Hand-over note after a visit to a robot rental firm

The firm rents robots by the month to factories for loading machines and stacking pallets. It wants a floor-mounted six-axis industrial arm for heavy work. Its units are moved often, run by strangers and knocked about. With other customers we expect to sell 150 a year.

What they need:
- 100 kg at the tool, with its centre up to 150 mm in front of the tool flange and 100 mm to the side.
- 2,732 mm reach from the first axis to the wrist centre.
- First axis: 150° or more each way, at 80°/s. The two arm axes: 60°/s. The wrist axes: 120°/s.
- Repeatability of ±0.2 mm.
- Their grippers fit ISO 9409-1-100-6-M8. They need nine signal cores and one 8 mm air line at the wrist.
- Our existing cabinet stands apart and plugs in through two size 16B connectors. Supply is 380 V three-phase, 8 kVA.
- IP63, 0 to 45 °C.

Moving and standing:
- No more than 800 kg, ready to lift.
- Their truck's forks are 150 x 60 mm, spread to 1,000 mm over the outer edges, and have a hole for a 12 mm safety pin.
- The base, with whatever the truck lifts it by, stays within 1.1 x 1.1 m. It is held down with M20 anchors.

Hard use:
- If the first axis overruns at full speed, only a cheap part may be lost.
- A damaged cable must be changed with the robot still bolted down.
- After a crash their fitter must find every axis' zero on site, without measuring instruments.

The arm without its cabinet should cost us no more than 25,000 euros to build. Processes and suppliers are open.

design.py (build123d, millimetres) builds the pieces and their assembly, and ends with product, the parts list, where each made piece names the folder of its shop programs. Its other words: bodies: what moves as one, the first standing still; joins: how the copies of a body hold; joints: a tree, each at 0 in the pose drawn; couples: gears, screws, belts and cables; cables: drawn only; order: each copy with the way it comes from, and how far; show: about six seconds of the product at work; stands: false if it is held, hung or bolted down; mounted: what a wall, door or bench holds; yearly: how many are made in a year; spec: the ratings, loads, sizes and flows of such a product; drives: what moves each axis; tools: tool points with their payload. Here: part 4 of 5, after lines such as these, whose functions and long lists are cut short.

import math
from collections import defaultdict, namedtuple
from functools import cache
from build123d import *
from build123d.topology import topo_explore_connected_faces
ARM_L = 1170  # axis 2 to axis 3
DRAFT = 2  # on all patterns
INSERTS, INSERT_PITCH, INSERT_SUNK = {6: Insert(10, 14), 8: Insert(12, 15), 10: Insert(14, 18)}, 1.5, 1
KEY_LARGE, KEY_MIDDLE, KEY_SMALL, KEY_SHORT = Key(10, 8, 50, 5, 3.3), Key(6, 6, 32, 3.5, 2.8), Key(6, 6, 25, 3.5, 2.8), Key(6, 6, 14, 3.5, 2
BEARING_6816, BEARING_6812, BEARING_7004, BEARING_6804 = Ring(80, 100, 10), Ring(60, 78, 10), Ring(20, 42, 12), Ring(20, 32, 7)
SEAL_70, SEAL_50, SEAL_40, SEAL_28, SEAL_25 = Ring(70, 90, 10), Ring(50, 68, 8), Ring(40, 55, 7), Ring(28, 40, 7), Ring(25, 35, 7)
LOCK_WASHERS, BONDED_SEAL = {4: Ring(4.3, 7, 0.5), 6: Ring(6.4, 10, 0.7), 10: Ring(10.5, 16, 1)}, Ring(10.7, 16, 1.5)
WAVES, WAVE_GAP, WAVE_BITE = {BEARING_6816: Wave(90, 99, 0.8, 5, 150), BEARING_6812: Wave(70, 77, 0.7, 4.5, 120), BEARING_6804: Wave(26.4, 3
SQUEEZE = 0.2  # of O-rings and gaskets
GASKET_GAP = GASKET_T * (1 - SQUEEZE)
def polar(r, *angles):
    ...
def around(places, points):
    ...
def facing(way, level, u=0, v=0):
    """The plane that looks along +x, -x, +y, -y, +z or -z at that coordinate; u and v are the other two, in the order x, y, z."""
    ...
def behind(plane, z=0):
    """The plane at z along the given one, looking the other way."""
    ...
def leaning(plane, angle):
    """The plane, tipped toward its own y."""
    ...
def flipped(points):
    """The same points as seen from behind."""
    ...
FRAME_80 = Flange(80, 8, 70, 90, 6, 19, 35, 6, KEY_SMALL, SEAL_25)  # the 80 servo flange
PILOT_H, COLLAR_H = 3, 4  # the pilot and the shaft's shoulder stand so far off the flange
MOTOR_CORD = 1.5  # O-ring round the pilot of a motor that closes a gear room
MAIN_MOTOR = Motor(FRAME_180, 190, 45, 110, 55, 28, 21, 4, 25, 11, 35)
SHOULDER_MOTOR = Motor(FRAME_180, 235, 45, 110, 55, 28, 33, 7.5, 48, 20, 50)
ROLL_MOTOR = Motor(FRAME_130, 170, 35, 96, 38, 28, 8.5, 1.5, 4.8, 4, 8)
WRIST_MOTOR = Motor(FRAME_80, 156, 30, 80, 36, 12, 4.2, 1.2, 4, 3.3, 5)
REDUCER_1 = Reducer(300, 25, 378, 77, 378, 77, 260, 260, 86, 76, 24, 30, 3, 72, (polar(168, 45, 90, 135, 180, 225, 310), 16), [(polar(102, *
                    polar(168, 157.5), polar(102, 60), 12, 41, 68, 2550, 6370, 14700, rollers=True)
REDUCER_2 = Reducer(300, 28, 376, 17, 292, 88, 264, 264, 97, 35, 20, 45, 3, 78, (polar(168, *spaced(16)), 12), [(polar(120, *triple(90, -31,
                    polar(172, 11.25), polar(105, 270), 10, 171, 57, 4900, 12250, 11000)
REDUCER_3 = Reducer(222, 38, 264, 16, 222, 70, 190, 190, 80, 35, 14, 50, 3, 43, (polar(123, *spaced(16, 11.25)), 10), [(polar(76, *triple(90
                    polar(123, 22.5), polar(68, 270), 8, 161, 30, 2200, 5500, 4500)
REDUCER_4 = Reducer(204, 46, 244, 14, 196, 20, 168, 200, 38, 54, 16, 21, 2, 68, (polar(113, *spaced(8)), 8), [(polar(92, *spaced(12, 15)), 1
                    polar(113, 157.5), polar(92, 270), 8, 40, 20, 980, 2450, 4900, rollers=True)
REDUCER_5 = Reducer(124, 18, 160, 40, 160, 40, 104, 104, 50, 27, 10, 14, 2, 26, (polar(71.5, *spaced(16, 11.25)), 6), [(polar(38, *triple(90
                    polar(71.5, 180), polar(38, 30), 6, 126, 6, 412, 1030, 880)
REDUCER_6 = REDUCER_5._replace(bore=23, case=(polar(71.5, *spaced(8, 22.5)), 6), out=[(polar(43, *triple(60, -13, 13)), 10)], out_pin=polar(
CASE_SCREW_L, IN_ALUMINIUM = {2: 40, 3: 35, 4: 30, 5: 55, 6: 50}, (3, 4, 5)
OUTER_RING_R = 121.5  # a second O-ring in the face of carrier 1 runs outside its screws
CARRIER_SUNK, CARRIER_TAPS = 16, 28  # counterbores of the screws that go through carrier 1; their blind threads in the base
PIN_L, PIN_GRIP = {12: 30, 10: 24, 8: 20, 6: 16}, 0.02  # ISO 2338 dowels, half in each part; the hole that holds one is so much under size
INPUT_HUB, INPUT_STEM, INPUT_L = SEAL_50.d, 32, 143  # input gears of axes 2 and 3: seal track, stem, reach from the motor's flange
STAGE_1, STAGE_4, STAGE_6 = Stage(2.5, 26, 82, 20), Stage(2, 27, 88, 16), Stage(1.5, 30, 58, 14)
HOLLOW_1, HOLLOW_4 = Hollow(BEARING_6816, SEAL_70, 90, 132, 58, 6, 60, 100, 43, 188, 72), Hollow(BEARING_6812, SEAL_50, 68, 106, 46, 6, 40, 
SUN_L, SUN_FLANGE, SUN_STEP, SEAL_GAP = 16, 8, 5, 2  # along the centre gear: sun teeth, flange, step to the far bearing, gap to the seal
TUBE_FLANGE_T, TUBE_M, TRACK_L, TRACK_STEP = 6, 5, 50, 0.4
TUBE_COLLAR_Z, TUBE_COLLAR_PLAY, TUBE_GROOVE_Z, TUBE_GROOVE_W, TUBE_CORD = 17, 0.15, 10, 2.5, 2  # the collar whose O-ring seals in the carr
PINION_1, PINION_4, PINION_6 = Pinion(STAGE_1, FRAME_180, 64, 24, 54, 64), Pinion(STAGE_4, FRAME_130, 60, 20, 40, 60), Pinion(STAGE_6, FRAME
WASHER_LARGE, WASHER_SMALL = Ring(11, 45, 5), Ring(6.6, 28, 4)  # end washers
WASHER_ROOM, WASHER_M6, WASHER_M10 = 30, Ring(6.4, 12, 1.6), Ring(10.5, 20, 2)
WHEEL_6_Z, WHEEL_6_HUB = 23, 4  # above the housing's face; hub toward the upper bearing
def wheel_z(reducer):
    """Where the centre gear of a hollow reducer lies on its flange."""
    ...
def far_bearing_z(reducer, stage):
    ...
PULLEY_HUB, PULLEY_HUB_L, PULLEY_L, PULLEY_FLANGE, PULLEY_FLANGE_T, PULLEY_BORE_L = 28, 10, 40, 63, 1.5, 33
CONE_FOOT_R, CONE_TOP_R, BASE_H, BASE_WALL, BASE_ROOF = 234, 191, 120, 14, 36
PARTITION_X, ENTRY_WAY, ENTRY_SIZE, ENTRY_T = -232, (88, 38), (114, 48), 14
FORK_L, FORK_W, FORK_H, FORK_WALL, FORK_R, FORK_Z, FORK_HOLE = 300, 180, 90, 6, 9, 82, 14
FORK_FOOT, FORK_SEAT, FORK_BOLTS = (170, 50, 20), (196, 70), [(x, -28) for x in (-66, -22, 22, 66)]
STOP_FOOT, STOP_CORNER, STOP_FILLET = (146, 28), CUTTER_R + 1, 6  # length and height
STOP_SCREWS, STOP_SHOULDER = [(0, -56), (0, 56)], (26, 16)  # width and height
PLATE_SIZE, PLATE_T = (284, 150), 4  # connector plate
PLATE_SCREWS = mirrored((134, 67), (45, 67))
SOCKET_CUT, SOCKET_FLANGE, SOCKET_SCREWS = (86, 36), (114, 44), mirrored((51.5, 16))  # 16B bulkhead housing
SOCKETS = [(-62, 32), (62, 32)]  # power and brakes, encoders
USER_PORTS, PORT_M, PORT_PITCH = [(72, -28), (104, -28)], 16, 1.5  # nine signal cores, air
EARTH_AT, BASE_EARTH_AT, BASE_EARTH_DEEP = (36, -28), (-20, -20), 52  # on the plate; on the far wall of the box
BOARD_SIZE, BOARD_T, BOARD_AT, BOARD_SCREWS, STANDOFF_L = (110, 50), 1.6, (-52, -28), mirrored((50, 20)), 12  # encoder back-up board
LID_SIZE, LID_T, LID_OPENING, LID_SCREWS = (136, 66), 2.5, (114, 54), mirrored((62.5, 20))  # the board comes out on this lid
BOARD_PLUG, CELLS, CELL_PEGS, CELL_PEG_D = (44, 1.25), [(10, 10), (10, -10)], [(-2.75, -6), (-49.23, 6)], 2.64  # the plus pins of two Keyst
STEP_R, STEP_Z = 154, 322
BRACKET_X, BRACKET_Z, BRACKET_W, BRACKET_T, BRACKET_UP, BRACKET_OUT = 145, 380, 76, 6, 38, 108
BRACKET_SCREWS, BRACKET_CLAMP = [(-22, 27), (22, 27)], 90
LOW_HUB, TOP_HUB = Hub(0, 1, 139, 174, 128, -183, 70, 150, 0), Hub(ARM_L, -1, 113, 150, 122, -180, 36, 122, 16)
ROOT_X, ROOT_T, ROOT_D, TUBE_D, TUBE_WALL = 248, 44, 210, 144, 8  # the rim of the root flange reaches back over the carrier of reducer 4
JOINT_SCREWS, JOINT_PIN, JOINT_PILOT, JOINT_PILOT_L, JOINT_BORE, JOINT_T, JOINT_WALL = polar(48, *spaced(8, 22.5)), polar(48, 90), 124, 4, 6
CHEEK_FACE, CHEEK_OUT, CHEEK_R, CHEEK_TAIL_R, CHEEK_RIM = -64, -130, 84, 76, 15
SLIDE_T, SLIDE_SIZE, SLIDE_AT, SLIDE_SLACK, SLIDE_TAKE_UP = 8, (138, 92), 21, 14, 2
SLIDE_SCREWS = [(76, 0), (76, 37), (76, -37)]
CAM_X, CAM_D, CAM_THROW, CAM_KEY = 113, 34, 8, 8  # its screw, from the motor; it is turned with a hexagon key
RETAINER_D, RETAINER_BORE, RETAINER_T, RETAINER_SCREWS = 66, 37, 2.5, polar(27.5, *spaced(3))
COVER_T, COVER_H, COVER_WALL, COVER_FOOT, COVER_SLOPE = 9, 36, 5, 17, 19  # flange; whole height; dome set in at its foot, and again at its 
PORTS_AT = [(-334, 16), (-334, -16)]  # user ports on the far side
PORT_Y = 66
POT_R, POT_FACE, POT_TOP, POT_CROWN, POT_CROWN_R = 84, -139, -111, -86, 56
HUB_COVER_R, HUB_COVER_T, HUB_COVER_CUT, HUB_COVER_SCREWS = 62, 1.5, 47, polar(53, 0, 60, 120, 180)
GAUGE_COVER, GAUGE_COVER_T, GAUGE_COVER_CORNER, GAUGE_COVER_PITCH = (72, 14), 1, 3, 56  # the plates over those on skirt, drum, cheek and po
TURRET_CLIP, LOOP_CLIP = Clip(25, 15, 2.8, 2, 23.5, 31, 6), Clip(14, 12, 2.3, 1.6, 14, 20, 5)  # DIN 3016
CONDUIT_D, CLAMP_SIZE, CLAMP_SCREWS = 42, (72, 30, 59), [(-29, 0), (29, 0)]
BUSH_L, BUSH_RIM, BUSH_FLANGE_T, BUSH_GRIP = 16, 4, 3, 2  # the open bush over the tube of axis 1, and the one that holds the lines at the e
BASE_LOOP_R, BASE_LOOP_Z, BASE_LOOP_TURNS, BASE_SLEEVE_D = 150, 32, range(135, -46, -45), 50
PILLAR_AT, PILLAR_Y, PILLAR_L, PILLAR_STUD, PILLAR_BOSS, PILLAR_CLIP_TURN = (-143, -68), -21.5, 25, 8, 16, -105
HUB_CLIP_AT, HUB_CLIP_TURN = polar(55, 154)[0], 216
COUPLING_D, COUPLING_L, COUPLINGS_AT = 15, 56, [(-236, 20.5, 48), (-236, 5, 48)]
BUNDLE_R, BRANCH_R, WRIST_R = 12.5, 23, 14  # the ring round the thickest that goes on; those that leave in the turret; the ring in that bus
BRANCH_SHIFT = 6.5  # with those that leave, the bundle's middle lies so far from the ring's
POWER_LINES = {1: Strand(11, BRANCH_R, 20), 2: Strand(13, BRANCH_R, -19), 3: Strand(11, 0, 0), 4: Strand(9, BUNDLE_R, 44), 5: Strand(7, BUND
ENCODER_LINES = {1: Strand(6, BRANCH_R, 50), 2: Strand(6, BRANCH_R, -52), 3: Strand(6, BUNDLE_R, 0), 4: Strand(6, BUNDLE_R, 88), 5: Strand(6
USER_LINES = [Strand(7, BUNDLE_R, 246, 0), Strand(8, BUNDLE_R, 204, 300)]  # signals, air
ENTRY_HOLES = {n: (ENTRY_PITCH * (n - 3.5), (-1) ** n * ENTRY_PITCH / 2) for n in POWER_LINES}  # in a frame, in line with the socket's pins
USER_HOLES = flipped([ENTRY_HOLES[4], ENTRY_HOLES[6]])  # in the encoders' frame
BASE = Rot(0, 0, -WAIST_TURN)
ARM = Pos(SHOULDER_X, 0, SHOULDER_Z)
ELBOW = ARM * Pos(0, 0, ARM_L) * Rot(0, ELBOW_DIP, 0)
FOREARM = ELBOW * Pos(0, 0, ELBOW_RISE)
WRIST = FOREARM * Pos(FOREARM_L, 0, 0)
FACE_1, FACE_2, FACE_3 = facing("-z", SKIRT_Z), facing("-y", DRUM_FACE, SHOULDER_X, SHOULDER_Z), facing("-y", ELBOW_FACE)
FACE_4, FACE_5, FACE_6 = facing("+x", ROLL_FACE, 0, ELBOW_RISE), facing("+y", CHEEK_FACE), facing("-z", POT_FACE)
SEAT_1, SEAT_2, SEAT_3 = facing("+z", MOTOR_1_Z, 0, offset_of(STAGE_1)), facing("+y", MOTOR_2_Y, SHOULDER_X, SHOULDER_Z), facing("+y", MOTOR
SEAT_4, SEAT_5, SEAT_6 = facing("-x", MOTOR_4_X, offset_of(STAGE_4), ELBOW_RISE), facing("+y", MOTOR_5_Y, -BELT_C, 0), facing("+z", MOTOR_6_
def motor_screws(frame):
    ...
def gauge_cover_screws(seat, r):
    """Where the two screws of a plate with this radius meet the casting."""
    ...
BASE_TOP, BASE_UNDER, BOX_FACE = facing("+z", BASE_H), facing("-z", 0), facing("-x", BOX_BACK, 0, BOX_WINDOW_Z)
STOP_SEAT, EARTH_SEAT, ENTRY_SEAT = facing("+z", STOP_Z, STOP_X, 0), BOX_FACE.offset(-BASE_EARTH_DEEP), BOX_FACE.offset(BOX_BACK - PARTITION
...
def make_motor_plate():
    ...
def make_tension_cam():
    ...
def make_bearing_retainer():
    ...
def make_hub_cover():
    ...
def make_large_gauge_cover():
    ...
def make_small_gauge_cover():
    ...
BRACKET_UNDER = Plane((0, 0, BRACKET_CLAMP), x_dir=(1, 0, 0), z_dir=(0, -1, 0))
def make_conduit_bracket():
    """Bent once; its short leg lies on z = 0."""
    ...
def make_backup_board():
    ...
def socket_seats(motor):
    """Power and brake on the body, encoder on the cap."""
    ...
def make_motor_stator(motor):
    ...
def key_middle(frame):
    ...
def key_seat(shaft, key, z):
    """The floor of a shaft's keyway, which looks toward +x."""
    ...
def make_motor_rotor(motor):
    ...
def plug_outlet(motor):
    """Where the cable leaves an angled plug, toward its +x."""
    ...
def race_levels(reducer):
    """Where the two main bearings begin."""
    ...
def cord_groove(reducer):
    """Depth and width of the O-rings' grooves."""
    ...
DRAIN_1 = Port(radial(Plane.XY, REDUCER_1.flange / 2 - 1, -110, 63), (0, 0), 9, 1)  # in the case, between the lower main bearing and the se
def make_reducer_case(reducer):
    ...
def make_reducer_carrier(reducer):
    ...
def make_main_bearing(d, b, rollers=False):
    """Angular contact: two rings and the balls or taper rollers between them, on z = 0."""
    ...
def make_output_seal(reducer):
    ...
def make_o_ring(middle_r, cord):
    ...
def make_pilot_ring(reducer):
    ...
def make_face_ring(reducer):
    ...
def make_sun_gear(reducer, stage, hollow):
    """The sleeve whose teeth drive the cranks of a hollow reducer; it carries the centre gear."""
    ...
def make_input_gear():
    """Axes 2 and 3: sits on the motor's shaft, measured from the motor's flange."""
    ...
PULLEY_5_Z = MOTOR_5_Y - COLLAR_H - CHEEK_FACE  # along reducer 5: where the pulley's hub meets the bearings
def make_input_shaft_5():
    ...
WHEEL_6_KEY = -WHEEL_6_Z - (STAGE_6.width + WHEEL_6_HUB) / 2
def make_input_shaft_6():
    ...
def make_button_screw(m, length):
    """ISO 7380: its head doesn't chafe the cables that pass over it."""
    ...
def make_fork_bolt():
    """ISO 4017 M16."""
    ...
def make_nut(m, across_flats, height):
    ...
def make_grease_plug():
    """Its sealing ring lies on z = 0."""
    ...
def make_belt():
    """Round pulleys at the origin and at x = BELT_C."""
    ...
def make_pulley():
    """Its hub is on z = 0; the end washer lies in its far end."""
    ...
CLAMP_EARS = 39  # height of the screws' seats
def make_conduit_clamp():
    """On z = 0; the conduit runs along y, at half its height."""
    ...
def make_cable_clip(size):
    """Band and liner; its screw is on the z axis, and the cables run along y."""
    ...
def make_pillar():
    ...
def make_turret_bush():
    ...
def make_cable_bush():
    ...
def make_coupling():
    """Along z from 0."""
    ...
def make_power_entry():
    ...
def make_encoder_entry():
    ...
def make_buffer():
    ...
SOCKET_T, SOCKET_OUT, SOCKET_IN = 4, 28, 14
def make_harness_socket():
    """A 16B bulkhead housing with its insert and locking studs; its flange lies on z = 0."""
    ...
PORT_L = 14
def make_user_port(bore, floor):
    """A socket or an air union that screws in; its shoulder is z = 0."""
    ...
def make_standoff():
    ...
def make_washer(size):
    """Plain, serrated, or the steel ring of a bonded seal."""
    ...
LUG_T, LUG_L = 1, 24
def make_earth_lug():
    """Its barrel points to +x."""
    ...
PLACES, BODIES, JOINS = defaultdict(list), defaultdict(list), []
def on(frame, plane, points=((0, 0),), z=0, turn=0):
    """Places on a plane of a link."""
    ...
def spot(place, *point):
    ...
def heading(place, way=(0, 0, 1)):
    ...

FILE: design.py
def copies(piece, body, *places):
    names = [f"{piece}-{len(PLACES[piece]) + k + 1}" for k in range(len(places))]
    PLACES[piece] += places
    BODIES[body] += names
    return names


def coming(names, place, travel, way=(0, 0, 1)):
    """A step: the copies come along the place's z, or with a negative travel from behind it."""
    return {"put": names, "from": heading(place, [math.copysign(1, travel) * v for v in way]), "travel": abs(travel)}


def fit(piece, body, places, travel, pressed=None, way=(0, 0, 1)):
    names = copies(piece, body, *places)
    JOINS.extend([name, pressed, "press"] for name in names if pressed)
    return coming(names, places[0], travel, way)


def first(piece, body, place):
    return {"put": copies(piece, body, place)}


def bench(name, steps, place, travel):
    """Built aside, then brought in as one."""
    return [{"group": name, "steps": steps}, coming(["@" + name], place, travel)]


def screws(m, length, body, places, painted=False):
    return fit(f"{'Painted screw' if painted else 'Screw'} M{m}x{length}", body, places, length + 5)


def locked_screws(m, length, body, places):
    """Screws that turn with a shaft, those of the bearing retainer, and the earth screws have a serrated washer."""
    return [fit(f"Lock washer M{m}", body, places, length + 5), screws(m, length, body, [place * Pos(0, 0, LOCK_WASHERS[m].w) for place in places])]


def sealed_screw(length, body, place):
    """It only keeps a keyed input gear on its shaft, and is tightened to the 20 N m that its seal bears; its head lies in grease, and its hole leads to the motor."""
    return [fit("Bonded seal M10", body, [place], 25), screws(10, length, body, [place * Pos(0, 0, BONDED_SEAL.w)])]


def gauge_cover(body, frame, seat, r):
    return [fit("Large gauge cover" if r == LARGE_COVER_R else "Small gauge cover", body, on(frame, seat), 8),
            *[fit("Gauge cover screw", body, on(frame, plane, z=GAUGE_COVER_T), 9) for plane in gauge_cover_screws(seat, r)]]


def cable_clip(piece, size, body, place, way=(0, 0, 1)):
    return [fit(piece, body, [place], 2 * size.end, way=way), screws(size.m, 10, body, [place * Pos(0, 0, size.legs)])]


def wave_washer(size, body, floor, travel):
    return fit(f"Wave washer {size.od}", body, [floor], travel)


def dowel(d, body, frame, face, point, travel, pressed):
    return fit(f"Dowel {d}", body, on(frame, face, point, -PIN_L[d] / 2), travel, pressed)


def bearing(name, place, housing, shaft, travel):
    """Housing: its body; shaft: its body and its copy."""
    outer, inner = copies(f"Bearing {name} outer ring", housing[0], place), copies(f"Bearing {name} inner ring", shaft[0], place)
    JOINS.append([inner[0], shaft[1], "press"])
    return coming(outer + inner, place, travel)


def key(size, body, shaft, d, z):
    return fit(f"Key {size.b}x{size.l}", body, [shaft * key_seat(d, size, z).location], size.h + 2)


def grease_plugs(body, frame, *ports, piece="Grease plug"):
    return [fit(piece, body, on(frame, port.plane, [port.point]), 15) for port in ports]


# ---------------------------------------------------------------- reducers: axis, frame of the case, frame of the carrier, links of case and carrier
Gearing = namedtuple("Gearing", "reducer case carrier case_link carrier_link")
GEARINGS = {1: Gearing(REDUCER_1, FACE_1.location, BASE * FACE_1.location, "turret", "base"), 2: Gearing(REDUCER_2, FACE_2.location, FACE_2.location, "turret", "upper arm"),
            3: Gearing(REDUCER_3, ELBOW * FACE_3.location, ARM * Pos(0, 0, ARM_L) * FACE_3.location, "elbow", "upper arm"), 4: Gearing(REDUCER_4, ELBOW * FACE_4.location, ELBOW * FACE_4.location, "elbow", "forearm"),
            5: Gearing(REDUCER_5, WRIST * FACE_5.location, WRIST * FACE_5.location, "forearm", "wrist"), 6: Gearing(REDUCER_6, WRIST * FACE_6.location, WRIST * FACE_6.location, "wrist", "flange")}


def reducer_unit(n):
    reducer, case, carrier, fixed, moving = GEARINGS[n]
    ring = carrier * Pos(0, 0, reducer.out_z - cord_groove(reducer)[0] + reducer.cord / 2)
    rear, front = race_levels(reducer)
    back_to_back = [case * Pos(0, 0, rear), case * behind(Plane.XY, front + reducer.race).location]
    return (copies(f"Reducer {n} case", fixed, case) + copies(f"Reducer {n} carrier", moving, carrier) + copies(f"Reducer {n} main bearing", fixed, *back_to_back)
            + copies(f"Reducer {n} output seal", fixed, case * behind(Plane.XY, reducer.nose_l - 1).location) + copies(f"Reducer {n} pilot ring", fixed, case * Pos(0, 0, -reducer.pilot_l / 2))
            + copies(f"Reducer {n} face ring", moving, ring) + (copies("Reducer 1 outer face ring", moving, ring) if n == 1 else []))


def case_dowel(n, housing):
    reducer, case, _, fixed, _ = GEARINGS[n]
    return dowel(reducer.pin, fixed, case, Plane.XY, reducer.case_pin, 20, housing)


def carrier_dowel(n, link, travel):
    reducer, _, carrier, _, moving = GEARINGS[n]
    return dowel(reducer.pin, moving, carrier, Plane.XY.offset(reducer.out_z), reducer.out_pin, travel, link)


def thread_inserts(n):
    reducer, case, _, fixed, _ = GEARINGS[n]
    points, m = reducer.case
    return fit(f"Thread insert M{m}", fixed, on(case, Plane.XY, points, -INSERT_SUNK), INSERTS[m].l + 5)


def case_screws(n):
    reducer, case, _, fixed, _ = GEARINGS[n]
    return screws(reducer.case[1], CASE_SCREW_L[n], fixed, on(case, Plane.XY, reducer.case[0], reducer.flange_t), painted=True)


def cable_tube(n, hollow):
    reducer, _, carrier, _, moving = GEARINGS[n]
    place = carrier * behind(Plane.XY, reducer.out_z).location
    tube = [first(f"Cable tube {n}", moving, place), fit(f"O-ring {hollow.tube_ring}x{TUBE_CORD}", moving, [place * Pos(0, 0, TUBE_GROOVE_Z + TUBE_GROOVE_W / 2)], hollow.tube_l)]
    if n == 1:
        tube.append(fit("Tube liner", moving, [place], hollow.tube_l + 10, "Cable tube 1-1"))
    return [*bench(f"cable tube {n}", tube, place, -hollow.tube_l - 5), screws(TUBE_M, 16, moving, on(carrier, Plane.XY, tube_holes(hollow).points, reducer.out_z))]


def centre_gear(n, stage, hollow, toward, screw_l):
    """The sun gear between its two bearings, with a tooth of the centre gear toward the pinion."""
    reducer, case, _, fixed, moving = GEARINGS[n]
    sun, body, size = case * Rot(0, 0, toward), f"sun {n}", f"{hollow.bearing.d}x{hollow.bearing.od}"
    wheel, shaft = sun * behind(Plane.XY, wheel_z(reducer)).location, (body, f"Reducer {n} sun gear-1")
    steps = [first(f"Reducer {n} sun gear", body, sun), fit(f"Centre gear {n}", body, [wheel], 45),
             *locked_screws(hollow.m, screw_l, body, on(wheel, Plane.XY, wheel_holes(stage, hollow)[0].points, stage.width - hollow.m - 1)),
             bearing(size, sun * Pos(0, 0, -reducer.pilot_l), (moving,), shaft, 15), bearing(size, sun * behind(Plane.XY, far_bearing_z(reducer, stage)).location, (fixed,), shaft, 15)]
    return bench(f"centre gear {n}", steps, sun, -hollow.tube_l)


def tube_seal(n, stage, hollow, housing):
    """The seal, and before it the wave washer of the centre gear's far bearing."""
    reducer, case, _, fixed, _ = GEARINGS[n]
    back = case * Pos(0, 0, far_bearing_z(reducer, stage) - hollow.bearing.w)
    return [fit(f"Seal {hollow.seal.d}", fixed, [back * Pos(0, 0, -SEAL_GAP - hollow.seal.w)], 120, housing), wave_washer(hollow.bearing, fixed, back * Pos(0, 0, -WAVE_GAP), 120)]


# ---------------------------------------------------------------- motors: kind, link, place, turn of the shaft, turns of the two plugs
def mounted(frame, seat, x_dir, into=-1):
    return frame * Plane(seat.origin, x_dir=x_dir, z_dir=seat.z_dir * into).location


Drive = namedtuple("Drive", "motor kind link place shaft plugs")
DRIVES = {1: Drive(MAIN_MOTOR, "Main", "turret", mounted(Pos(), SEAT_1, (-1, 0, 0)), 180 / STAGE_1.pinion - 90, (0, 0)),
          2: Drive(SHOULDER_MOTOR, "Shoulder", "turret", mounted(Pos(), SEAT_2, (1, 0, 0)), 0, (180, 180)),
          3: Drive(MAIN_MOTOR, "Main", "elbow", mounted(ELBOW, SEAT_3, (0, 0, 1)), 0, (0, 0)),
          4: Drive(ROLL_MOTOR, "Roll", "elbow", mounted(ELBOW, SEAT_4, (0, 0, -1)), 180 / STAGE_4.pinion - 90, (0, 0)),
          5: Drive(WRIST_MOTOR, "Wrist", "forearm", mounted(WRIST, SEAT_5, (0, 0, 1)), 0, (-90, -90)),
          6: Drive(WRIST_MOTOR, "Wrist", "wrist", mounted(WRIST, SEAT_6, (0, -1, 0)), 180 / STAGE_6.pinion, (-90, -90))}
MOTOR_PARTS = {}


def shaft_of(n):
    return DRIVES[n].place * Rot(0, 0, DRIVES[n].shaft)


def plugs_of(n):
    return [DRIVES[n].place * seat.location * Rot(0, 0, turn) for seat, turn in zip(socket_seats(DRIVES[n].motor), DRIVES[n].plugs)]


def motor_unit(n):
    motor, kind, link, place, *_ = DRIVES[n]
    MOTOR_PARTS[n] = copies(f"{kind} motor stator", link, place) + copies(f"{kind} motor rotor", f"rotor {n}", shaft_of(n))
    rest = [name for part in ("brake", "encoder", "cap") for name in copies(f"{kind} motor {part}", link, place)]
    rest += copies(f"{kind} motor oil seal", link, place * Pos(0, 0, PILOT_H - motor.frame.seal.w))
    return [{"put": MOTOR_PARTS[n] + rest}, key(motor.frame.key, f"rotor {n}", shaft_of(n), motor.frame.shaft, key_middle(motor.frame))]


def end_screw(body, place, washer, length):
    large = washer is WASHER_LARGE
    return [fit("Large end washer" if large else "Small end washer", body, [place], 40), *locked_screws(10 if large else 6, length, body, [place * Pos(0, 0, washer.w)])]


def motor_screw_step(n, length):
    motor, _, link, place, *_ = DRIVES[n]
    return screws(motor.frame.m, length, link, on(place, behind(Plane.XY, -motor.frame.t), motor_screws(motor.frame)))


def pinion_motor(n, pinion, washer, end_l, screw_l):
    hub = shaft_of(n) * Pos(0, 0, COLLAR_H)
    ring = fit(f"O-ring {round(pinion.frame.pilot)}x{MOTOR_CORD}", DRIVES[n].link, [DRIVES[n].place * Pos(0, 0, MOTOR_CORD * (1 - SQUEEZE) / 2)], 80)
    steps = [*motor_unit(n), ring, fit(f"Pinion {n}", f"rotor {n}", [hub], pinion.length + 5), *end_screw(f"rotor {n}", hub * Pos(0, 0, pinion.bore_l), washer, end_l)]
    return [*bench(f"motor {n}", steps, hub, -100), motor_screw_step(n, screw_l)]


def coaxial_motor(n, housing):
    shaft, body = shaft_of(n), f"rotor {n}"
    steps = [*motor_unit(n), fit(f"Reducer {n} input gear", body, [shaft], 70), *sealed_screw(100, body, shaft * Pos(0, 0, INPUT_L))]
    return [fit(f"Seal {SEAL_50.d}", DRIVES[n].link, [DRIVES[n].place * Pos(0, 0, PILOT_H + 2.5)], -110, housing), *bench(f"motor {n}", steps, shaft, -260), motor_screw_step(n, 35)]


def motor_plugs(n):
    size = DRIVES[n].motor.socket
    return [fit(f"{kind} plug M{size}", DRIVES[n].link, [place], size / 2 + 2) for kind, place in zip(("Power", "Encoder"), plugs_of(n))]


def conduit_clamp(body, place, screw_l=50):
    return [fit("Conduit clamp", body, [place], 60), screws(6, screw_l, body, on(place, Plane.XY, CLAMP_SCREWS, CLAMP_EARS))]


PANEL = BASE * BOX_FACE.offset(GASKET_GAP).location
LID = PANEL * Pos(*BOARD_AT, PLATE_T + GASKET_GAP)
BOARD, CLIP = LID * behind(Plane.XY, -STANDOFF_L).location, CLIP_SEAT.location * Rot(0, 0, 90)
EARTH_LUGS = [*[PANEL * behind(Plane.XY, -k * LUG_T).location * Pos(*flipped([EARTH_AT])[0]) * Rot(0, 0, turn) for k, turn in enumerate((-90, -135))], *on(BASE, EARTH_SEAT, [BASE_EARTH_AT], turn=180)]
BRACKET, ENTRY, TURRET_BUSH = BRACKET_SEAT.location, BASE * ENTRY_SEAT.location, BASE * Pos(0, 0, STEP_Z + 1)
COUPLINGS = [WRIST * facing("+x", *point).location for point in COUPLINGS_AT]
LOOP_CLIPS = on(WRIST, PILLAR_SEAT, [PILLAR_AT], PILLAR_L, PILLAR_CLIP_TURN) + on(WRIST, YOKE_REAR, [HUB_CLIP_AT], HUB_COVER_T, HUB_CLIP_TURN)
CLAMPS = [BRACKET * BRACKET_UNDER.location, ARM * clamp_seat(LOW_HUB).location, ARM * clamp_seat(TOP_HUB).location, ELBOW * FIN_SEAT.location]
TUBE = FOREARM * facing("+x", ROOT_X).location
JOINT = TUBE * Pos(0, 0, TUBE_L + JOINT_PILOT_L + JOINT_WALL)
COVER = WRIST * COVER_FACE.offset(GASKET_GAP).location
SLIDE = WRIST * SLIDE_SEAT.location
CAM_TURN = math.degrees(math.acos((SLIDE_AT + SLIDE_SIZE[0] / 2 + CAM_D / 2 - CAM_X) / CAM_THROW))  # where it touches the motor plate
INPUT_5, INPUT_6 = GEARINGS[5].case, GEARINGS[6].case * Rot(0, 0, -90)
TOOL = GEARINGS[6].carrier * Pos(0, 0, TOOL_BACK)
BELT_MIDDLE = COLLAR_H + (PULLEY_HUB_L + PULLEY_L) / 2  # from the flange of motor 5


def base_steps():
    steps = [first("Base", "base", BASE), fit("Earth lug", "base", EARTH_LUGS[2:], 80), *locked_screws(6, 10, "base", [EARTH_LUGS[2] * Pos(0, 0, LUG_T)])]
    for side, floor in zip(("left", "right"), FORK_FLOORS):
        foot = BASE * floor.location
        pocket = [first("Fork pocket", "base", foot * Pos(0, 0, FORK_H / 2)), fit("Fork foot", "base", [foot], -20, way=(0, 1, 0))]
        JOINS.append([*pocket[1]["put"], *pocket[0]["put"], "weld"])
        steps += [*bench(f"{side} fork pocket", pocket, foot, 100), fit("Fork bolt", "base", on(foot, Plane.XY, FORK_BOLTS, FORK_FOOT[2]), 100)]
    block = BASE * STOP_SEAT.location
    stop = [first("Stop block", "base", block), *[fit("Buffer", "base", on(block, seat), 10) for seat in BUFFER_SEATS]]
    return steps + [*bench("stop", stop, block, 60), screws(16, 45, "base", on(block, Plane.XY, STOP_SCREWS, STOP_FOOT[1]))]


def turret_steps():
    reducer, case, carrier, *_ = GEARINGS[1]
    turret = [first("Turret", "turret", Pos()), *tube_seal(1, STAGE_1, HOLLOW_1, "Turret-1"), case_dowel(1, "Turret-1")]
    return [carrier_dowel(1, "Base-1", -30), *bench("reducer 1", [{"put": reducer_unit(1)}, *cable_tube(1, HOLLOW_1), *grease_plugs("turret", case, DRAIN_1, piece="Bare grease plug")], case, -60),
            screws(16, 120, "base", on(carrier, behind(Plane.XY, CARRIER_SUNK - reducer.pilot_l), flipped(reducer.out[0][0]))), *centre_gear(1, STAGE_1, HOLLOW_1, -90, 20),
            *bench("turret", turret, case, -200), screws(16, 90, "turret", on(Pos(), SKIRT_SCREWS, flipped(reducer.case[0])), painted=True), *pinion_motor(1, PINION_1, WASHER_LARGE, 25, 35),
            case_dowel(2, "Turret-1"), coming(reducer_unit(2), GEARINGS[2].case, 60), case_screws(2), *coaxial_motor(2, "Turret-1"),
            *grease_plugs("turret", Pos(), VENT_1, FILL_1, FILL_2), *cable_clip("Cable clip", TURRET_CLIP, "turret", CLIP),
            *gauge_cover("turret", Pos(), leaning(GAUGE_1, SKIRT_DRAFT), LARGE_COVER_R), *gauge_cover("turret", Pos(), leaning(GAUGE_2, DRAFT), LARGE_COVER_R),
            *bench("bracket", [first("Conduit bracket", "turret", BRACKET), *conduit_clamp("turret", CLAMPS[0], 45)], BRACKET, 40), screws(6, 14, "turret", on(BRACKET, Plane.XY, BRACKET_SCREWS, BRACKET_T))]


def hub_steps(n, hub, reducer, seat_y, lengths):
    floor = hub_floor(hub)
    return [carrier_dowel(n, "Upper arm-1", 50), *[screws(m, length, "upper arm", on(ARM, floor, points), painted=True) for (points, m), length in zip(reducer.out, lengths)],
            *grease_plugs("upper arm", ARM, hub_port(hub, seat_y)), *conduit_clamp("upper arm", CLAMPS[n - 1])]


def arm_steps():
    reducer, case, *_ = GEARINGS[4]
    roll = [{"put": reducer_unit(4)}, *cable_tube(4, HOLLOW_4), *centre_gear(4, STAGE_4, HOLLOW_4, 0, 16), *grease_plugs("forearm", case, DRAIN_4, piece="Bare grease plug")]
    elbow = [first("Elbow housing", "elbow", ELBOW), thread_inserts(3), thread_inserts(4), case_dowel(3, "Elbow housing-1"), coming(reducer_unit(3), GEARINGS[3].case, 60), case_screws(3), *coaxial_motor(3, "Elbow housing-1"),
             *tube_seal(4, STAGE_4, HOLLOW_4, "Elbow housing-1"), case_dowel(4, "Elbow housing-1"), *bench("reducer 4", roll, case, 140), case_screws(4),
             *pinion_motor(4, PINION_4, WASHER_SMALL, 20, 25), *grease_plugs("elbow", ELBOW, FILL_3, FILL_4, VENT_4), *conduit_clamp("elbow", CLAMPS[3])]
    return [fit("Upper arm", "upper arm", [ARM], -90, way=(0, 1, 0)), *hub_steps(*ARM_HUBS[0], (50, 55)), *bench("elbow", elbow, GEARINGS[3].case, -90), *hub_steps(*ARM_HUBS[1], (45,))]


def forearm_steps():
    joint_screws = on(JOINT, Plane.XY, JOINT_SCREWS)
    return [carrier_dowel(4, "Reducer 4 carrier-1", 20), fit("Forearm tube", "forearm", [TUBE], 30), screws(10, 35, "forearm", on(TUBE, Plane.XY, REDUCER_4.out[0][0], ROOT_T), painted=True),
            dowel(8, "forearm", TUBE, Plane.XY.offset(TUBE_L + JOINT_PILOT_L), JOINT_PIN, 30, "Forearm tube-1"), fit("Wrist housing", "forearm", [WRIST], 30, way=(1, 0, 0)),
            fit("Washer M10", "forearm", joint_screws, 320), fit("Screw M10x40", "forearm", [place * Pos(0, 0, WASHER_M10.w) for place in joint_screws], 360),
            fit("Pillar", "forearm", on(WRIST, PILLAR_SEAT, [PILLAR_AT]), 15), *gauge_cover("forearm", WRIST, GAUGE_5, CHEEK_R)]


def harness_steps():
    """The finished cables are laid while the wrist housing is still empty. Those of motors 1 to 3 end in a clip-in module each (34 x 15), those of 4 to 6 share one:
    the modules go down through the arm, the liner and the base's partition, and the small plugs forward through the tube of axis 4. Then the slit bushes and the frames close round them."""
    return [fit("Cable bush", "forearm", [JOINT], 340, "Wrist housing-1"), *[fit(name, "forearm", on(WRIST, PORT_SEAT, [point]), 20) for name, point in zip(PORT_NAMES, flipped(PORTS_AT))],
            {"put": fit("Turret bush", "turret", [TURRET_BUSH], 0, "Turret-1")["put"], "path": [[0, 0, BUSH_L + 4], [0, -150, 0]]},
            *[fit(name, "base", on(ENTRY, Plane.XY, [point]), 100) for name, point in zip(("Power entry", "Encoder entry"), SOCKETS)], screws(4, 20, "base", on(ENTRY, Plane.XY, around(SOCKETS, SOCKET_SCREWS), ENTRY_T))]


def pulley(body, hub):
    return [fit("Pulley", body, [hub], 40), *end_screw(body, hub * Pos(0, 0, PULLEY_BORE_L), WASHER_SMALL, 16)]


def slide_screws(points):
    return [fit("Washer M6", "forearm", on(SLIDE, Plane.XY, points, SLIDE_T), 20), screws(6, 20, "forearm", on(SLIDE, Plane.XY, points, SLIDE_T + WASHER_M6.w))]


def bend_steps():
    """Reducer, input shaft, motor and belt of axis 5."""
    hub, shaft = INPUT_5 * behind(Plane.XY, PULLEY_5_Z).location, ("input 5", "Reducer 5 input shaft-1")
    # The pulley is overhung, so its shaft runs in an angular-contact pair, back to back; the pulley's end screw closes the inner rings, which sets the preload
    backs = Plane.XY.offset(PULLEY_5_Z + BEARING_7004.w)
    bearings = [bearing("7004", INPUT_5 * back.location, ("forearm",), shaft, travel) for back, travel in ((backs, -70), (behind(backs), 70))]
    steps = [thread_inserts(5), case_dowel(5, "Wrist housing-1"), coming(reducer_unit(5), INPUT_5, 40), case_screws(5),
             fit(f"Seal {SEAL_25.d}", "forearm", [INPUT_5 * Pos(0, 0, PULLEY_5_Z + 2 * BEARING_7004.w + 2)], -50, "Wrist housing-1"),
             *bench("input 5", [first("Reducer 5 input shaft", "input 5", INPUT_5), *bearings], INPUT_5, -110),
             fit("Bearing retainer", "forearm", on(WRIST, BEARINGS_5), 40), *locked_screws(4, 10, "forearm", on(WRIST, BEARINGS_5, RETAINER_SCREWS, RETAINER_T)),
             *grease_plugs("forearm", WRIST, FILL_5, piece="Bare grease plug"), key(KEY_SMALL, "input 5", INPUT_5, FRAME_80.shaft, PULLEY_5_Z + COLLAR_H - key_middle(FRAME_80)), *pulley("input 5", hub)]
    # Motor, plate and pulley go in as one from the belt's side. With the plate slid toward axis 5 the belt is laid over the flanges; the cam then pushes the plate back
    # until a span sounds at 110 Hz (175 N), and the four screws are tightened.
    drive = [*motor_unit(5), fit("Motor plate", "forearm", [SLIDE], 40), motor_screw_step(5, 16), *pulley("rotor 5", shaft_of(5) * Pos(0, 0, COLLAR_H))]
    steps += [{"group": "motor 5", "steps": drive}, {"put": ["@motor 5"], "path": [heading(SLIDE, (SLIDE_SLACK - 4, 0, 0)), heading(SLIDE, (0, 0, 230))]}, *slide_screws(SLIDE_SCREWS[:1]),
              {"put": copies("Belt", "forearm", SLIDE * Pos(0, 0, BELT_MIDDLE)), "in_place": "wound"}, fit("Tension cam", "forearm", on(SLIDE, Plane.XY, [(CAM_X, 0)], turn=CAM_TURN), 50),
              *slide_screws([(CAM_X, 0), *SLIDE_SCREWS[1:]])]
    return steps + [fit("Cover gasket", "forearm", on(WRIST, COVER_FACE), 40), fit("Wrist cover", "forearm", [COVER], 40),
                    screws(5, 20, "forearm", on(COVER, Plane.XY, COVER_SCREWS, COVER_T), painted=True)]

def wrist_steps():
    shaft, wheel = ("input 6", "Reducer 6 input shaft-1"), INPUT_6 * behind(Plane.XY, -WHEEL_6_Z).location
    spindle = [first("Reducer 6 input shaft", "input 6", INPUT_6), bearing("6804", INPUT_6 * Pos(0, 0, -REDUCER_6.pilot_l), ("flange",), shaft, 65), key(KEY_SHORT, "input 6", INPUT_6, BEARING_6804.d, WHEEL_6_KEY),
               fit("Input wheel 6", "input 6", [wheel], 30), bearing("6804", wheel * Pos(0, 0, STAGE_6.width + WHEEL_6_HUB), ("wrist",), shaft, 12)]
    body = [first("Wrist body", "wrist", WRIST), case_dowel(6, "Wrist body-1"), wave_washer(BEARING_6804, "wrist", WRIST * BEARING_6_MOUTH.offset(-BEARING_6804.w - WAVE_GAP).location, 60),
            *bench("input 6", spindle, INPUT_6, 60), coming(reducer_unit(6), INPUT_6, 70), case_screws(6),
            carrier_dowel(6, "Reducer 6 carrier-1", 20), fit("Tool flange", "flange", [TOOL], 20), screws(10, 25, "flange", on(TOOL, TOOL_FACE, REDUCER_6.out[0][0], -TOOL_SUNK)),
            *grease_plugs("flange", TOOL, VENT_6, piece="Bare grease plug"), *grease_plugs("wrist", WRIST, FILL_6, DRAIN_5), *gauge_cover("wrist", WRIST, GAUGE_6, POT_R)]
    return [carrier_dowel(5, "Reducer 5 carrier-1", 20), *bench("wrist", body, INPUT_5, 30), screws(10, 25, "wrist", on(WRIST, YOKE_REAR, REDUCER_5.out[0][0], -YOKE_SUNK)),
            fit("Hub cover", "wrist", on(WRIST, YOKE_REAR), 20), fit("Button screw", "wrist", on(WRIST, YOKE_REAR, flipped(HUB_COVER_SCREWS), HUB_COVER_T), 13), *pinion_motor(6, PINION_6, WASHER_SMALL, 16, 16),
            *cable_clip("Loop clip", LOOP_CLIP, "forearm", LOOP_CLIPS[0]), *cable_clip("Loop clip", LOOP_CLIP, "wrist", LOOP_CLIPS[1], way=(1, 0, 0))]


def panel_steps():
    """The connectors at both ends of the harness: all can be opened with the robot on its anchors."""
    front, back = Plane.XY.offset(PLATE_T), behind(Plane.XY)
    panel = [first("Connector plate", "base", PANEL), *[fit(name, "base", on(PANEL, front, [point]), 20) for name, point in zip(("Power socket", "Encoder socket"), SOCKETS)],
             screws(4, 8, "base", on(PANEL, front, around(SOCKETS, SOCKET_SCREWS), SOCKET_T)),
             *[fit(name, "base", on(PANEL, front, [point]), 20) for name, point in zip(PORT_NAMES, USER_PORTS)], fit("Port nut", "base", on(PANEL, back, flipped(USER_PORTS)), 15),
             screws(6, 14, "base", on(PANEL, front, [EARTH_AT])), *[fit("Earth lug", "base", [place], 20) for place in EARTH_LUGS[:2]],
             fit("Lock washer M6", "base", [EARTH_LUGS[1] * Pos(0, 0, LUG_T)], 20), fit("Earth nut", "base", [EARTH_LUGS[1] * Pos(0, 0, LUG_T + LOCK_WASHERS[6].w)], 20)]
    lid = [first("Battery lid", "base", LID), screws(3, 8, "base", on(LID, Plane.XY, BOARD_SCREWS, LID_T)), fit("Standoff", "base", on(LID, back, BOARD_SCREWS), 10),
           fit("Back-up board", "base", [BOARD], 10), screws(3, 6, "base", on(BOARD, Plane.XY, BOARD_SCREWS, BOARD_T))]
    couplings = [fit(f"{kind} coupling", "forearm", [place], 80, way=(1, 0, 0)) for kind, place in zip(("Power", "Encoder"), COUPLINGS)]
    return [*[step for n in DRIVES for step in motor_plugs(n)], *couplings[::-1],
            fit("Connector gasket", "base", on(BASE, BOX_FACE), 20), *bench("connector plate", panel, PANEL, 40), screws(5, 12, "base", on(PANEL, front, PLATE_SCREWS)),
            fit("Lid gasket", "base", on(PANEL, front, [BOARD_AT]), 20), *bench("battery lid", lid, LID, 50), screws(4, 8, "base", on(LID, Plane.XY, LID_SCREWS, LID_T))]


PORT_NAMES = ["Signal socket", "Air union"]
ORDER = base_steps() + turret_steps() + arm_steps() + forearm_steps() + harness_steps() + bend_steps() + wrist_steps() + panel_steps()


# ================================================================ harness
def run(link, frame, *points):
    return [[link, spot(frame, *point)] for point in points]


def leaving(link, place, point, way):
    return [[link, spot(place, *point), heading(place, way)]]


def clamped(link, place):
    return run(link, place, *[(0, side * CLAMP_SIZE[1] / 2, CLAMP_SIZE[2] / 2) for side in (-1, 1)])


def through_bush(link, place, x=0, y=0):
    return [stop for z in (-BUSH_L - 1, BUSH_FLANGE_T + 1) for stop in leaving(link, place, (x, y, z), (0, 0, 1))]


LOW_LOOP = (clamped("turret", CLAMPS[0]) + run("turret", Pos(), (168, -218, 346), (228, -272, 348)) + run("upper arm", ARM, (16, -302, -166), (54, -284, -63), (36, -250, 45), (8, -224, 108)) + clamped("upper arm", CLAMPS[1]))
TOP_LOOP = (clamped("upper arm", CLAMPS[2]) + run("upper arm", ARM, (-24, -236, 1112), (-60, -296, 1187)) + run("elbow", ELBOW, (-90, -288, 125), (-100, -186, 219), (-73, -68, 247)) + clamped("elbow", CLAMPS[3]))


def base_loop(z):
    return [stop for turn in BASE_LOOP_TURNS for stop in leaving("base", BASE * Rot(0, 0, turn), (BASE_LOOP_R, 0, z), (0, -1, 0))]


# The bundle twists along axes 1 and 4, and bends in the two conduits
TO_TURRET = (base_loop(BASE_LOOP_Z + BRANCH_SHIFT) + leaving("base", BASE, (38, -122, BASE_LOOP_Z + BRANCH_SHIFT), (-0.92, 0.38, 0)) + leaving("base", BASE, (0, -64, BASE_LOOP_Z + 10), (0, 0.99, 0.12))
             + [stop for z in (100, 175) for stop in leaving("base", BASE, (0, -BRANCH_SHIFT, z), (0, 0, 1))] + through_bush("turret", TURRET_BUSH, 0, -BRANCH_SHIFT))
TO_ELBOW = (TO_TURRET + run("turret", Pos(), (7, -18, 364), (34, -58, 379), (82, -80, 370), (127, -98, 357)) + LOW_LOOP
            + run("upper arm", ARM, (0, -204, 215), (0, -186, 330), (0, -180, ARM_L / 2), (6, -186, 880), (10, -202, 985)) + TOP_LOOP)
TO_WRIST = TO_ELBOW + run("elbow", FOREARM, (60, -18, 8), (108, -1, 0)) + run("forearm", FOREARM, (170, 0, 0), (260, 0, 0), (540, 0, -20))


def strand(trunk, line):
    """One line of the bundle; those that go to the wrist end beyond the forearm's bush."""
    points, side, out = [Vector(point) for _, point, *_ in trunk], Vector(0, 0, -1), []
    (u, v), = polar(line.r, line.angle)
    for k, (link, _, *way) in enumerate(trunk):
        along = Vector(*way) if way else (points[min(k + 1, len(points) - 1)] - points[max(k - 1, 0)]).normalized()
        side = (side - along * side.dot(along)).normalized()
        out.append([link, [round(c, 2) for c in points[k] + side * u + along.cross(side) * v], *way])
    if trunk is TO_WRIST:  # they are laid with half a twist in the forearm tube
        out += run("forearm", JOINT, (*polar(2 * WRIST_R, line.wrist - 90)[0], -170)) + through_bush("forearm", JOINT, *polar(WRIST_R, line.wrist)[0])
    return out


def through_entry(x, y):
    return [stop for z in (ENTRY_T + 1, -BASE_WALL - 3) for stop in leaving("base", ENTRY, (x, y, z), (0, 0, -1))]


def from_socket(socket, n):
    """From the pins of axis n."""
    (x, y), = around([SOCKETS[socket]], [ENTRY_HOLES[n]])
    return leaving("base", PANEL, (x, y, PLATE_T - SOCKET_IN), (0, 0, -1)) + through_entry(x, y)


def to_plug(n, socket, frame, points):
    link = DRIVES[n].link
    return run(link, frame, *points) + leaving(link, plugs_of(n)[socket], plug_outlet(DRIVES[n].motor), (-1, 0, 0))


def motor_cable(n, socket, trunk, frame, *points):
    """Socket 0 is power and brake, socket 1 the encoder."""
    line = (POWER_LINES, ENCODER_LINES)[socket][n]
    return {"d": line.d, "finish": "black rubber", "through": from_socket(socket, n) + strand(trunk, line) + to_plug(n, socket, frame, points)}


def coupled_cables(socket, via, aside, *points):
    """Motor 6: the cable to its coupling, and the lead that goes on over axis 5."""
    line, (back, front) = (POWER_LINES, ENCODER_LINES)[socket][6], [leaving("forearm", COUPLINGS[socket], (0, 0, z), (0, 0, 1)) for z in (0, COUPLING_L)]
    ways = from_socket(socket, 6) + strand(TO_WRIST, line) + run("forearm", WRIST, via) + back, front + wrist_loop(aside) + to_plug(6, socket, WRIST, points)
    return [{"d": line.d, "finish": "black rubber", "through": way} for way in ways]


def user_line(k, finish):
    (x, y), (p, q), (u, z) = USER_PORTS[k], around(SOCKETS[1:], USER_HOLES)[k], PORTS_AT[k]
    across = leaving("base", PANEL, ((x + p) / 2, (y + q) / 2, -39), Vector(p - x, q - y, -4).normalized())
    start = leaving("base", PANEL, (x, y, PLATE_T - PORT_L), (0, 0, -1)) + across + through_entry(p, q)
    return {"d": USER_LINES[k].d, "finish": finish, "through": start + strand(TO_WRIST, USER_LINES[k]) + leaving("forearm", WRIST, (u, PORT_Y - PORT_L, z), (0, 1, 0))}


def clipped(out, up):
    """Through the clip on the turret, so far from its middle."""
    return [spot(CLIP, -TURRET_CLIP.screw - up, side * TURRET_CLIP.w * 0.7, TURRET_CLIP.d / 2 + TURRET_CLIP.wall + out) for side in (-1, 1)]


def wrist_loop(aside=0):
    """From the clip on the pillar, over axis 5 and down to the clip on the hub cover, in one plane beside the cover. It unbends as the tool rises; its radius stays over 45."""
    held = [[stop for side in (-way, way) for stop in leaving(link, place, (-LOOP_CLIP.screw, side * (LOOP_CLIP.w / 2 + 1), LOOP_CLIP.d / 2 + LOOP_CLIP.wall + aside), (0, way, 0))]
            for link, place, way in zip(("forearm", "wrist"), LOOP_CLIPS, (1, -1))]
    return held[0] + run("forearm", WRIST, (-85, 14 + aside, 69), (-51, 16 + aside, 66)) + run("wrist", WRIST, (-28, 18 + aside, 51), (-17, 18 + aside, 25), (-21, 18 + aside, -2)) + held[1]


def earth_lug_end(k, way):
    return leaving("base", EARTH_LUGS[k], (LUG_L, 0, WASHER_M6.d / 2), (way, 0, 0))


CABLES = [
    motor_cable(1, 0, TO_TURRET, Pos(), (-20, 24, 372), (-70, 23, 399), *clipped(0, -6.5), (-177, 44, 404), (-186, 80, 414), (-180, 135, 434), (-148, 215, 468), (-95, 256, 480)),
    motor_cable(1, 1, TO_TURRET, Pos(), (-28, 17, 372), (-72, 15, 403), *clipped(-9, -1.5), (-178, 26, 411), (-194, 62, 434), (-184, 120, 476), (-140, 198, 522), (-85, 222, 532)),
    motor_cable(2, 0, TO_TURRET, Pos(), (-6, 24, 378), (-62, 23, 411), *clipped(0, 6), (-182, 42, 418), (-198, 82, 420), (-190, 150, 408), (-130, 236, 398), (0, 272, 420), (112, 256, 490), (152, 232, 600), (190, 223, 688)),
    motor_cable(2, 1, TO_TURRET, Pos(), (10, 28, 376), (-56, 34, 404), *clipped(9, -1.5), (-164, 60, 414), (-172, 140, 398), (-126, 230, 386), (2, 278, 408), (122, 280, 485), (164, 277, 585), (200, 275, 656)),
    motor_cable(3, 0, TO_ELBOW, ELBOW, (48, -33, 230), (72, -19, 219), (77, 6, 206), (60, 28, 197), (20, 35, 195), (-50, 33, 194), (-122, 46, 180), (-155, 100, 145), (-132, 158, 95)),
    motor_cable(3, 1, TO_ELBOW, ELBOW, (42, -24, 222), (52, 2, 202), (24, 20, 188), (-50, 20, 180), (-130, 36, 160), (-150, 120, 120), (-104, 205, 90)),
    motor_cable(4, 0, TO_ELBOW, ELBOW, (50, -38, 241), (76, -22, 242), (83, 4, 241), (64, 30, 237), (20, 38, 232), (-50, 35, 228), (-135, 48, 208), (-165, 130, 160), (-120, 200, 122), (-66, 214, 132)),
    motor_cable(4, 1, TO_ELBOW, ELBOW, (42, -24, 242), (52, 2, 246), (24, 22, 247), (-50, 24, 242), (-128, 52, 225), (-150, 125, 180), (-128, 182, 146), (-98, 196, 150)),
    motor_cable(5, 0, TO_WRIST, WRIST, (-325, -20, 8), (-285, -38, 12), (-253, -24, 13)),
    motor_cable(5, 1, TO_WRIST, WRIST, (-325, -12, -8), (-285, -12, -13), (-252, 10, -13)),
    *coupled_cables(0, (-300, 13, 30), 3, (-58, 27, -50), (-72, 41, -46), (-74, 53, -30), (-64, 57, 15)),
    *coupled_cables(1, (-300, -2, 32), -3.5, (-61, 20, -53), (-79, 38, -51), (-84, 56, -30), (-70, 74, 25)),
    {"d": LOOP_CLIP.d, "finish": "black plastic", "through": wrist_loop()},  # their braided sleeve
    {"d": BASE_SLEEVE_D, "finish": "black plastic", "through": base_loop(BASE_LOOP_Z)},  # and that of the loop in the base
    user_line(0, "black rubber"), user_line(1, "blue plastic"),
    *[{"d": 4, "finish": "green and yellow plastic", "through": wire} for wire in (
        earth_lug_end(0, 1) + run("base", PANEL, (27, 11, -20), (4, 22, -38), (-20, 31, -28)) + leaving("base", PANEL, (SOCKETS[0][0] + 39, SOCKETS[0][1], PLATE_T - SOCKET_IN), (0, 0, 1)),
        earth_lug_end(1, 1) + run("base", PANEL, (5, 1, -15), (-16, 7, -34), (-52, 10, -40), (-76, 0, -44), (-66, -17, -49)) + earth_lug_end(2, -1))],
    *[{"d": 1.6, "finish": finish, "through": leaving("base", BOARD, (BOARD_PLUG[0], BOARD_PLUG[1] + v, BOARD_T), (0, 0, 1)) + run("base", PANEL, (-16, -33 - v, -36), (-48, -42 - v, -44), (-76, -30, -42 - v), (-50, -14 + v, -36), (-5, -4 + v, -40), (20, 12 - v, -34))
       + leaving("base", PANEL, (SOCKETS[1][0] - 39, SOCKETS[1][1] - 10 - v, PLATE_T - SOCKET_IN), (0, 0, 1))} for v, finish in ((0, "red plastic"), (-2.5, "black plastic"))],
    *[{"d": CONDUIT_D, "finish": "black plastic", "through": loop} for loop in (LOW_LOOP, TOP_LOOP)]]

if __name__ == "__main__":
    assembly = Compound(children=[
        PLACES["Base"][0] * make_base(),  # Base-1
        PLACES["Power entry"][0] * make_power_entry(),  # Power entry-1
        PLACES["Encoder entry"][0] * make_encoder_entry(),  # Encoder entry-1
        *[place * make_earth_lug() for place in PLACES["Earth lug"]],  # Earth lug
        *[place * make_fork_pocket() for place in PLACES["Fork pocket"]],  # Fork pocket
        *[place * make_fork_foot() for place in PLACES["Fork foot"]],  # Fork foot
        *[place * make_fork_bolt() for place in PLACES["Fork bolt"]],  # Fork bolt
        PLACES["Stop block"][0] * make_stop_block(),  # Stop block-1
        *[place * make_buffer() for place in PLACES["Buffer"]],  # Buffer
        PLACES["Turret"][0] * make_turret(),  # Turret-1
        PLACES["Cable tube 1"][0] * make_cable_tube_1(),  # Cable tube 1-1
        PLACES["Tube liner"][0] * make_tube_liner(),  # Tube liner-1
        PLACES["Centre gear 1"][0] * make_centre_gear_1(),  # Centre gear 1-1
        PLACES["Pinion 1"][0] * make_pinion_1(),  # Pinion 1-1
        PLACES["Large end washer"][0] * make_large_end_washer(),  # Large end washer-1
        *[place * make_grease_plug() for place in PLACES["Grease plug"]],  # Grease plug
        PLACES["Cable clip"][0] * make_cable_clip(TURRET_CLIP),  # Cable clip-1
        PLACES["Turret bush"][0] * make_turret_bush(),  # Turret bush-1
        *[place * make_large_gauge_cover() for place in PLACES["Large gauge cover"]],  # Large gauge cover
        *[place * make_small_gauge_cover() for place in PLACES["Small gauge cover"]],  # Small gauge cover
        *[place * make_button_screw(3, 6) for place in PLACES["Gauge cover screw"]],  # Gauge cover screw
        PLACES["Conduit bracket"][0] * make_conduit_bracket(),  # Conduit bracket-1
        *[place * make_conduit_clamp() for place in PLACES["Conduit clamp"]],  # Conduit clamp
        PLACES["Cable tube 4"][0] * make_cable_tube_4(),  # Cable tube 4-1
        PLACES["Centre gear 4"][0] * make_centre_gear_4(),  # Centre gear 4-1
        PLACES["Elbow housing"][0] * make_elbow_housing(),  # Elbow housing-1
        PLACES["Pinion 4"][0] * make_pinion_4(),  # Pinion 4-1
        *[place * make_small_end_washer() for place in PLACES["Small end washer"]],  # Small end washer
        PLACES["Upper arm"][0] * make_upper_arm(),  # Upper arm-1
        PLACES["Forearm tube"][0] * make_forearm_tube(),  # Forearm tube-1
        PLACES["Wrist housing"][0] * make_wrist_housing(),  # Wrist housing-1
        PLACES["Cable bush"][0] * make_cable_bush(),  # Cable bush-1
        *[place * make_washer(WASHER_M10) for place in PLACES["Washer M10"]],  # Washer M10
        PLACES["Pillar"][0] * make_pillar(),  # Pillar-1
        *[place * make_cable_clip(LOOP_CLIP) for place in PLACES["Loop clip"]],  # Loop clip
        PLACES["Power coupling"][0] * make_coupling(),  # Power coupling-1
        PLACES["Encoder coupling"][0] * make_coupling(),  # Encoder coupling-1
        PLACES["Bearing retainer"][0] * make_bearing_retainer(),  # Bearing retainer-1
        *[place * make_grease_plug() for place in PLACES["Bare grease plug"]],  # Bare grease plug
        PLACES["Motor plate"][0] * make_motor_plate(),  # Motor plate-1
        PLACES["Tension cam"][0] * make_tension_cam(),  # Tension cam-1
        *[place * make_washer(WASHER_M6) for place in PLACES["Washer M6"]],  # Washer M6
        *[place * make_pulley() for place in PLACES["Pulley"]],  # Pulley
        PLACES["Belt"][0] * make_belt(),  # Belt-1
        PLACES["Cover gasket"][0] * make_cover_gasket(),  # Cover gasket-1
        PLACES["Wrist cover"][0] * make_wrist_cover(),  # Wrist cover-1
        PLACES["Input wheel 6"][0] * make_input_wheel_6(),  # Input wheel 6-1
        PLACES["Wrist body"][0] * make_wrist_body(),  # Wrist body-1
        PLACES["Tool flange"][0] * make_tool_flange(),  # Tool flange-1
        PLACES["Hub cover"][0] * make_hub_cover(),  # Hub cover-1
        *[place * make_button_screw(4, 8) for place in PLACES["Button screw"]],  # Button screw
        PLACES["Pinion 6"][0] * make_pinion_6(),  # Pinion 6-1
        PLACES["Connector plate"][0] * make_connector_plate(),  # Connector plate-1
        PLACES["Power socket"][0] * make_harness_socket(),  # Power socket-1
        PLACES["Encoder socket"][0] * make_harness_socket(),  # Encoder socket-1
        *[place * make_user_port(12, 8) for place in PLACES["Signal socket"]],  # Signal socket
        *[place * make_user_port(8, 14 + PORT_L) for place in PLACES["Air union"]],  # Air union
        *[place * make_nut(PORT_M, 24, 8) for place in PLACES["Port nut"]],  # Port nut
        PLACES["Earth nut"][0] * make_nut(6, 10, 5.2),  # Earth nut-1
        PLACES["Battery lid"][0] * make_battery_lid(),  # Battery lid-1
        *[place * make_standoff() for place in PLACES["Standoff"]],  # Standoff
        PLACES["Back-up board"][0] * make_backup_board(),  # Back-up board-1
        PLACES["Connector gasket"][0] * make_connector_gasket(),  # Connector gasket-1
        PLACES["Lid gasket"][0] * make_lid_gasket(),  # Lid gasket-1
        PLACES["Reducer 1 case"][0] * make_reducer_case(REDUCER_1),  # Reducer 1 case-1
        PLACES["Reducer 1 carrier"][0] * make_reducer_carrier(REDUCER_1),  # Reducer 1 carrier-1
        *[place * make_main_bearing(REDUCER_1.carrier, REDUCER_1.race, REDUCER_1.rollers) for place in PLACES["Reducer 1 main bearing"]],  # Reducer 1 main bearing
        PLACES["Reducer 1 output seal"][0] * make_output_seal(REDUCER_1),  # Reducer 1 output seal-1
        PLACES["Reducer 1 pilot ring"][0] * make_pilot_ring(REDUCER_1),  # Reducer 1 pilot ring-1
        PLACES["Reducer 1 face ring"][0] * make_face_ring(REDUCER_1),  # Reducer 1 face ring-1
        PLACES["Reducer 1 outer face ring"][0] * make_o_ring(OUTER_RING_R, REDUCER_1.cord),  # Reducer 1 outer face ring-1
        PLACES["Reducer 1 sun gear"][0] * make_sun_gear(REDUCER_1, STAGE_1, HOLLOW_1),  # Reducer 1 sun gear-1
        PLACES["Reducer 2 case"][0] * make_reducer_case(REDUCER_2),  # Reducer 2 case-1
        PLACES["Reducer 2 carrier"][0] * make_reducer_carrier(REDUCER_2),  # Reducer 2 carrier-1
        *[place * make_main_bearing(REDUCER_2.carrier, REDUCER_2.race) for place in PLACES["Reducer 2 main bearing"]],  # Reducer 2 main bearing
        PLACES["Reducer 2 output seal"][0] * make_output_seal(REDUCER_2),  # Reducer 2 output seal-1
        PLACES["Reducer 2 pilot ring"][0] * make_pilot_ring(REDUCER_2),  # Reducer 2 pilot ring-1
        PLACES["Reducer 2 face ring"][0] * make_face_ring(REDUCER_2),  # Reducer 2 face ring-1
        PLACES["Reducer 2 input gear"][0] * make_input_gear(),  # Reducer 2 input gear-1
        PLACES["Reducer 3 case"][0] * make_reducer_case(REDUCER_3),  # Reducer 3 case-1
        PLACES["Reducer 3 carrier"][0] * make_reducer_carrier(REDUCER_3),  # Reducer 3 carrier-1
        *[place * make_main_bearing(REDUCER_3.carrier, REDUCER_3.race) for place in PLACES["Reducer 3 main bearing"]],  # Reducer 3 main bearing
        PLACES["Reducer 3 output seal"][0] * make_output_seal(REDUCER_3),  # Reducer 3 output seal-1
        PLACES["Reducer 3 pilot ring"][0] * make_pilot_ring(REDUCER_3),  # Reducer 3 pilot ring-1
        PLACES["Reducer 3 face ring"][0] * make_face_ring(REDUCER_3),  # Reducer 3 face ring-1
        PLACES["Reducer 3 input gear"][0] * make_input_gear(),  # Reducer 3 input gear-1
        PLACES["Reducer 4 case"][0] * make_reducer_case(REDUCER_4),  # Reducer 4 case-1
        PLACES["Reducer 4 carrier"][0] * make_reducer_carrier(REDUCER_4),  # Reducer 4 carrier-1
        *[place * make_main_bearing(REDUCER_4.carrier, REDUCER_4.race, REDUCER_4.rollers) for place in PLACES["Reducer 4 main bearing"]],  # Reducer 4 main bearing
        PLACES["Reducer 4 output seal"][0] * make_output_seal(REDUCER_4),  # Reducer 4 output seal-1
        PLACES["Reducer 4 pilot ring"][0] * make_pilot_ring(REDUCER_4),  # Reducer 4 pilot ring-1
        PLACES["Reducer 4 face ring"][0] * make_face_ring(REDUCER_4),  # Reducer 4 face ring-1
        PLACES["Reducer 4 sun gear"][0] * make_sun_gear(REDUCER_4, STAGE_4, HOLLOW_4),  # Reducer 4 sun gear-1
        PLACES["Reducer 5 case"][0] * make_reducer_case(REDUCER_5),  # Reducer 5 case-1
        PLACES["Reducer 5 carrier"][0] * make_reducer_carrier(REDUCER_5),  # Reducer 5 carrier-1
        *[place * make_main_bearing(REDUCER_5.carrier, REDUCER_5.race) for place in PLACES["Reducer 5 main bearing"]],  # Reducer 5 main bearing
        PLACES["Reducer 5 output seal"][0] * make_output_seal(REDUCER_5),  # Reducer 5 output seal-1
        PLACES["Reducer 5 pilot ring"][0] * make_pilot_ring(REDUCER_5),  # Reducer 5 pilot ring-1
        PLACES["Reducer 5 face ring"][0] * make_face_ring(REDUCER_5),  # Reducer 5 face ring-1
        PLACES["Reducer 5 input shaft"][0] * make_input_shaft_5(),  # Reducer 5 input shaft-1
        PLACES["Reducer 6 input shaft"][0] * make_input_shaft_6(),  # Reducer 6 input shaft-1
        PLACES["Reducer 6 case"][0] * make_reducer_case(REDUCER_6),  # Reducer 6 case-1
        PLACES["Reducer 6 carrier"][0] * make_reducer_carrier(REDUCER_6),  # Reducer 6 carrier-1
        *[place * make_main_bearing(REDUCER_6.carrier, REDUCER_6.race) for place in PLACES["Reducer 6 main bearing"]],  # Reducer 6 main bearing
        PLACES["Reducer 6 output seal"][0] * make_output_seal(REDUCER_6),  # Reducer 6 output seal-1
        PLACES["Reducer 6 pilot ring"][0] * make_pilot_ring(REDUCER_6),  # Reducer 6 pilot ring-1
        PLACES["Reducer 6 face ring"][0] * make_face_ring(REDUCER_6),  # Reducer 6 face ring-1
        *[place * make_motor_stator(MAIN_MOTOR) for place in PLACES["Main motor stator"]],  # Main motor stator
        *[place * make_motor_rotor(MAIN_MOTOR) for place in PLACES["Main motor rotor"]],  # Main motor rotor
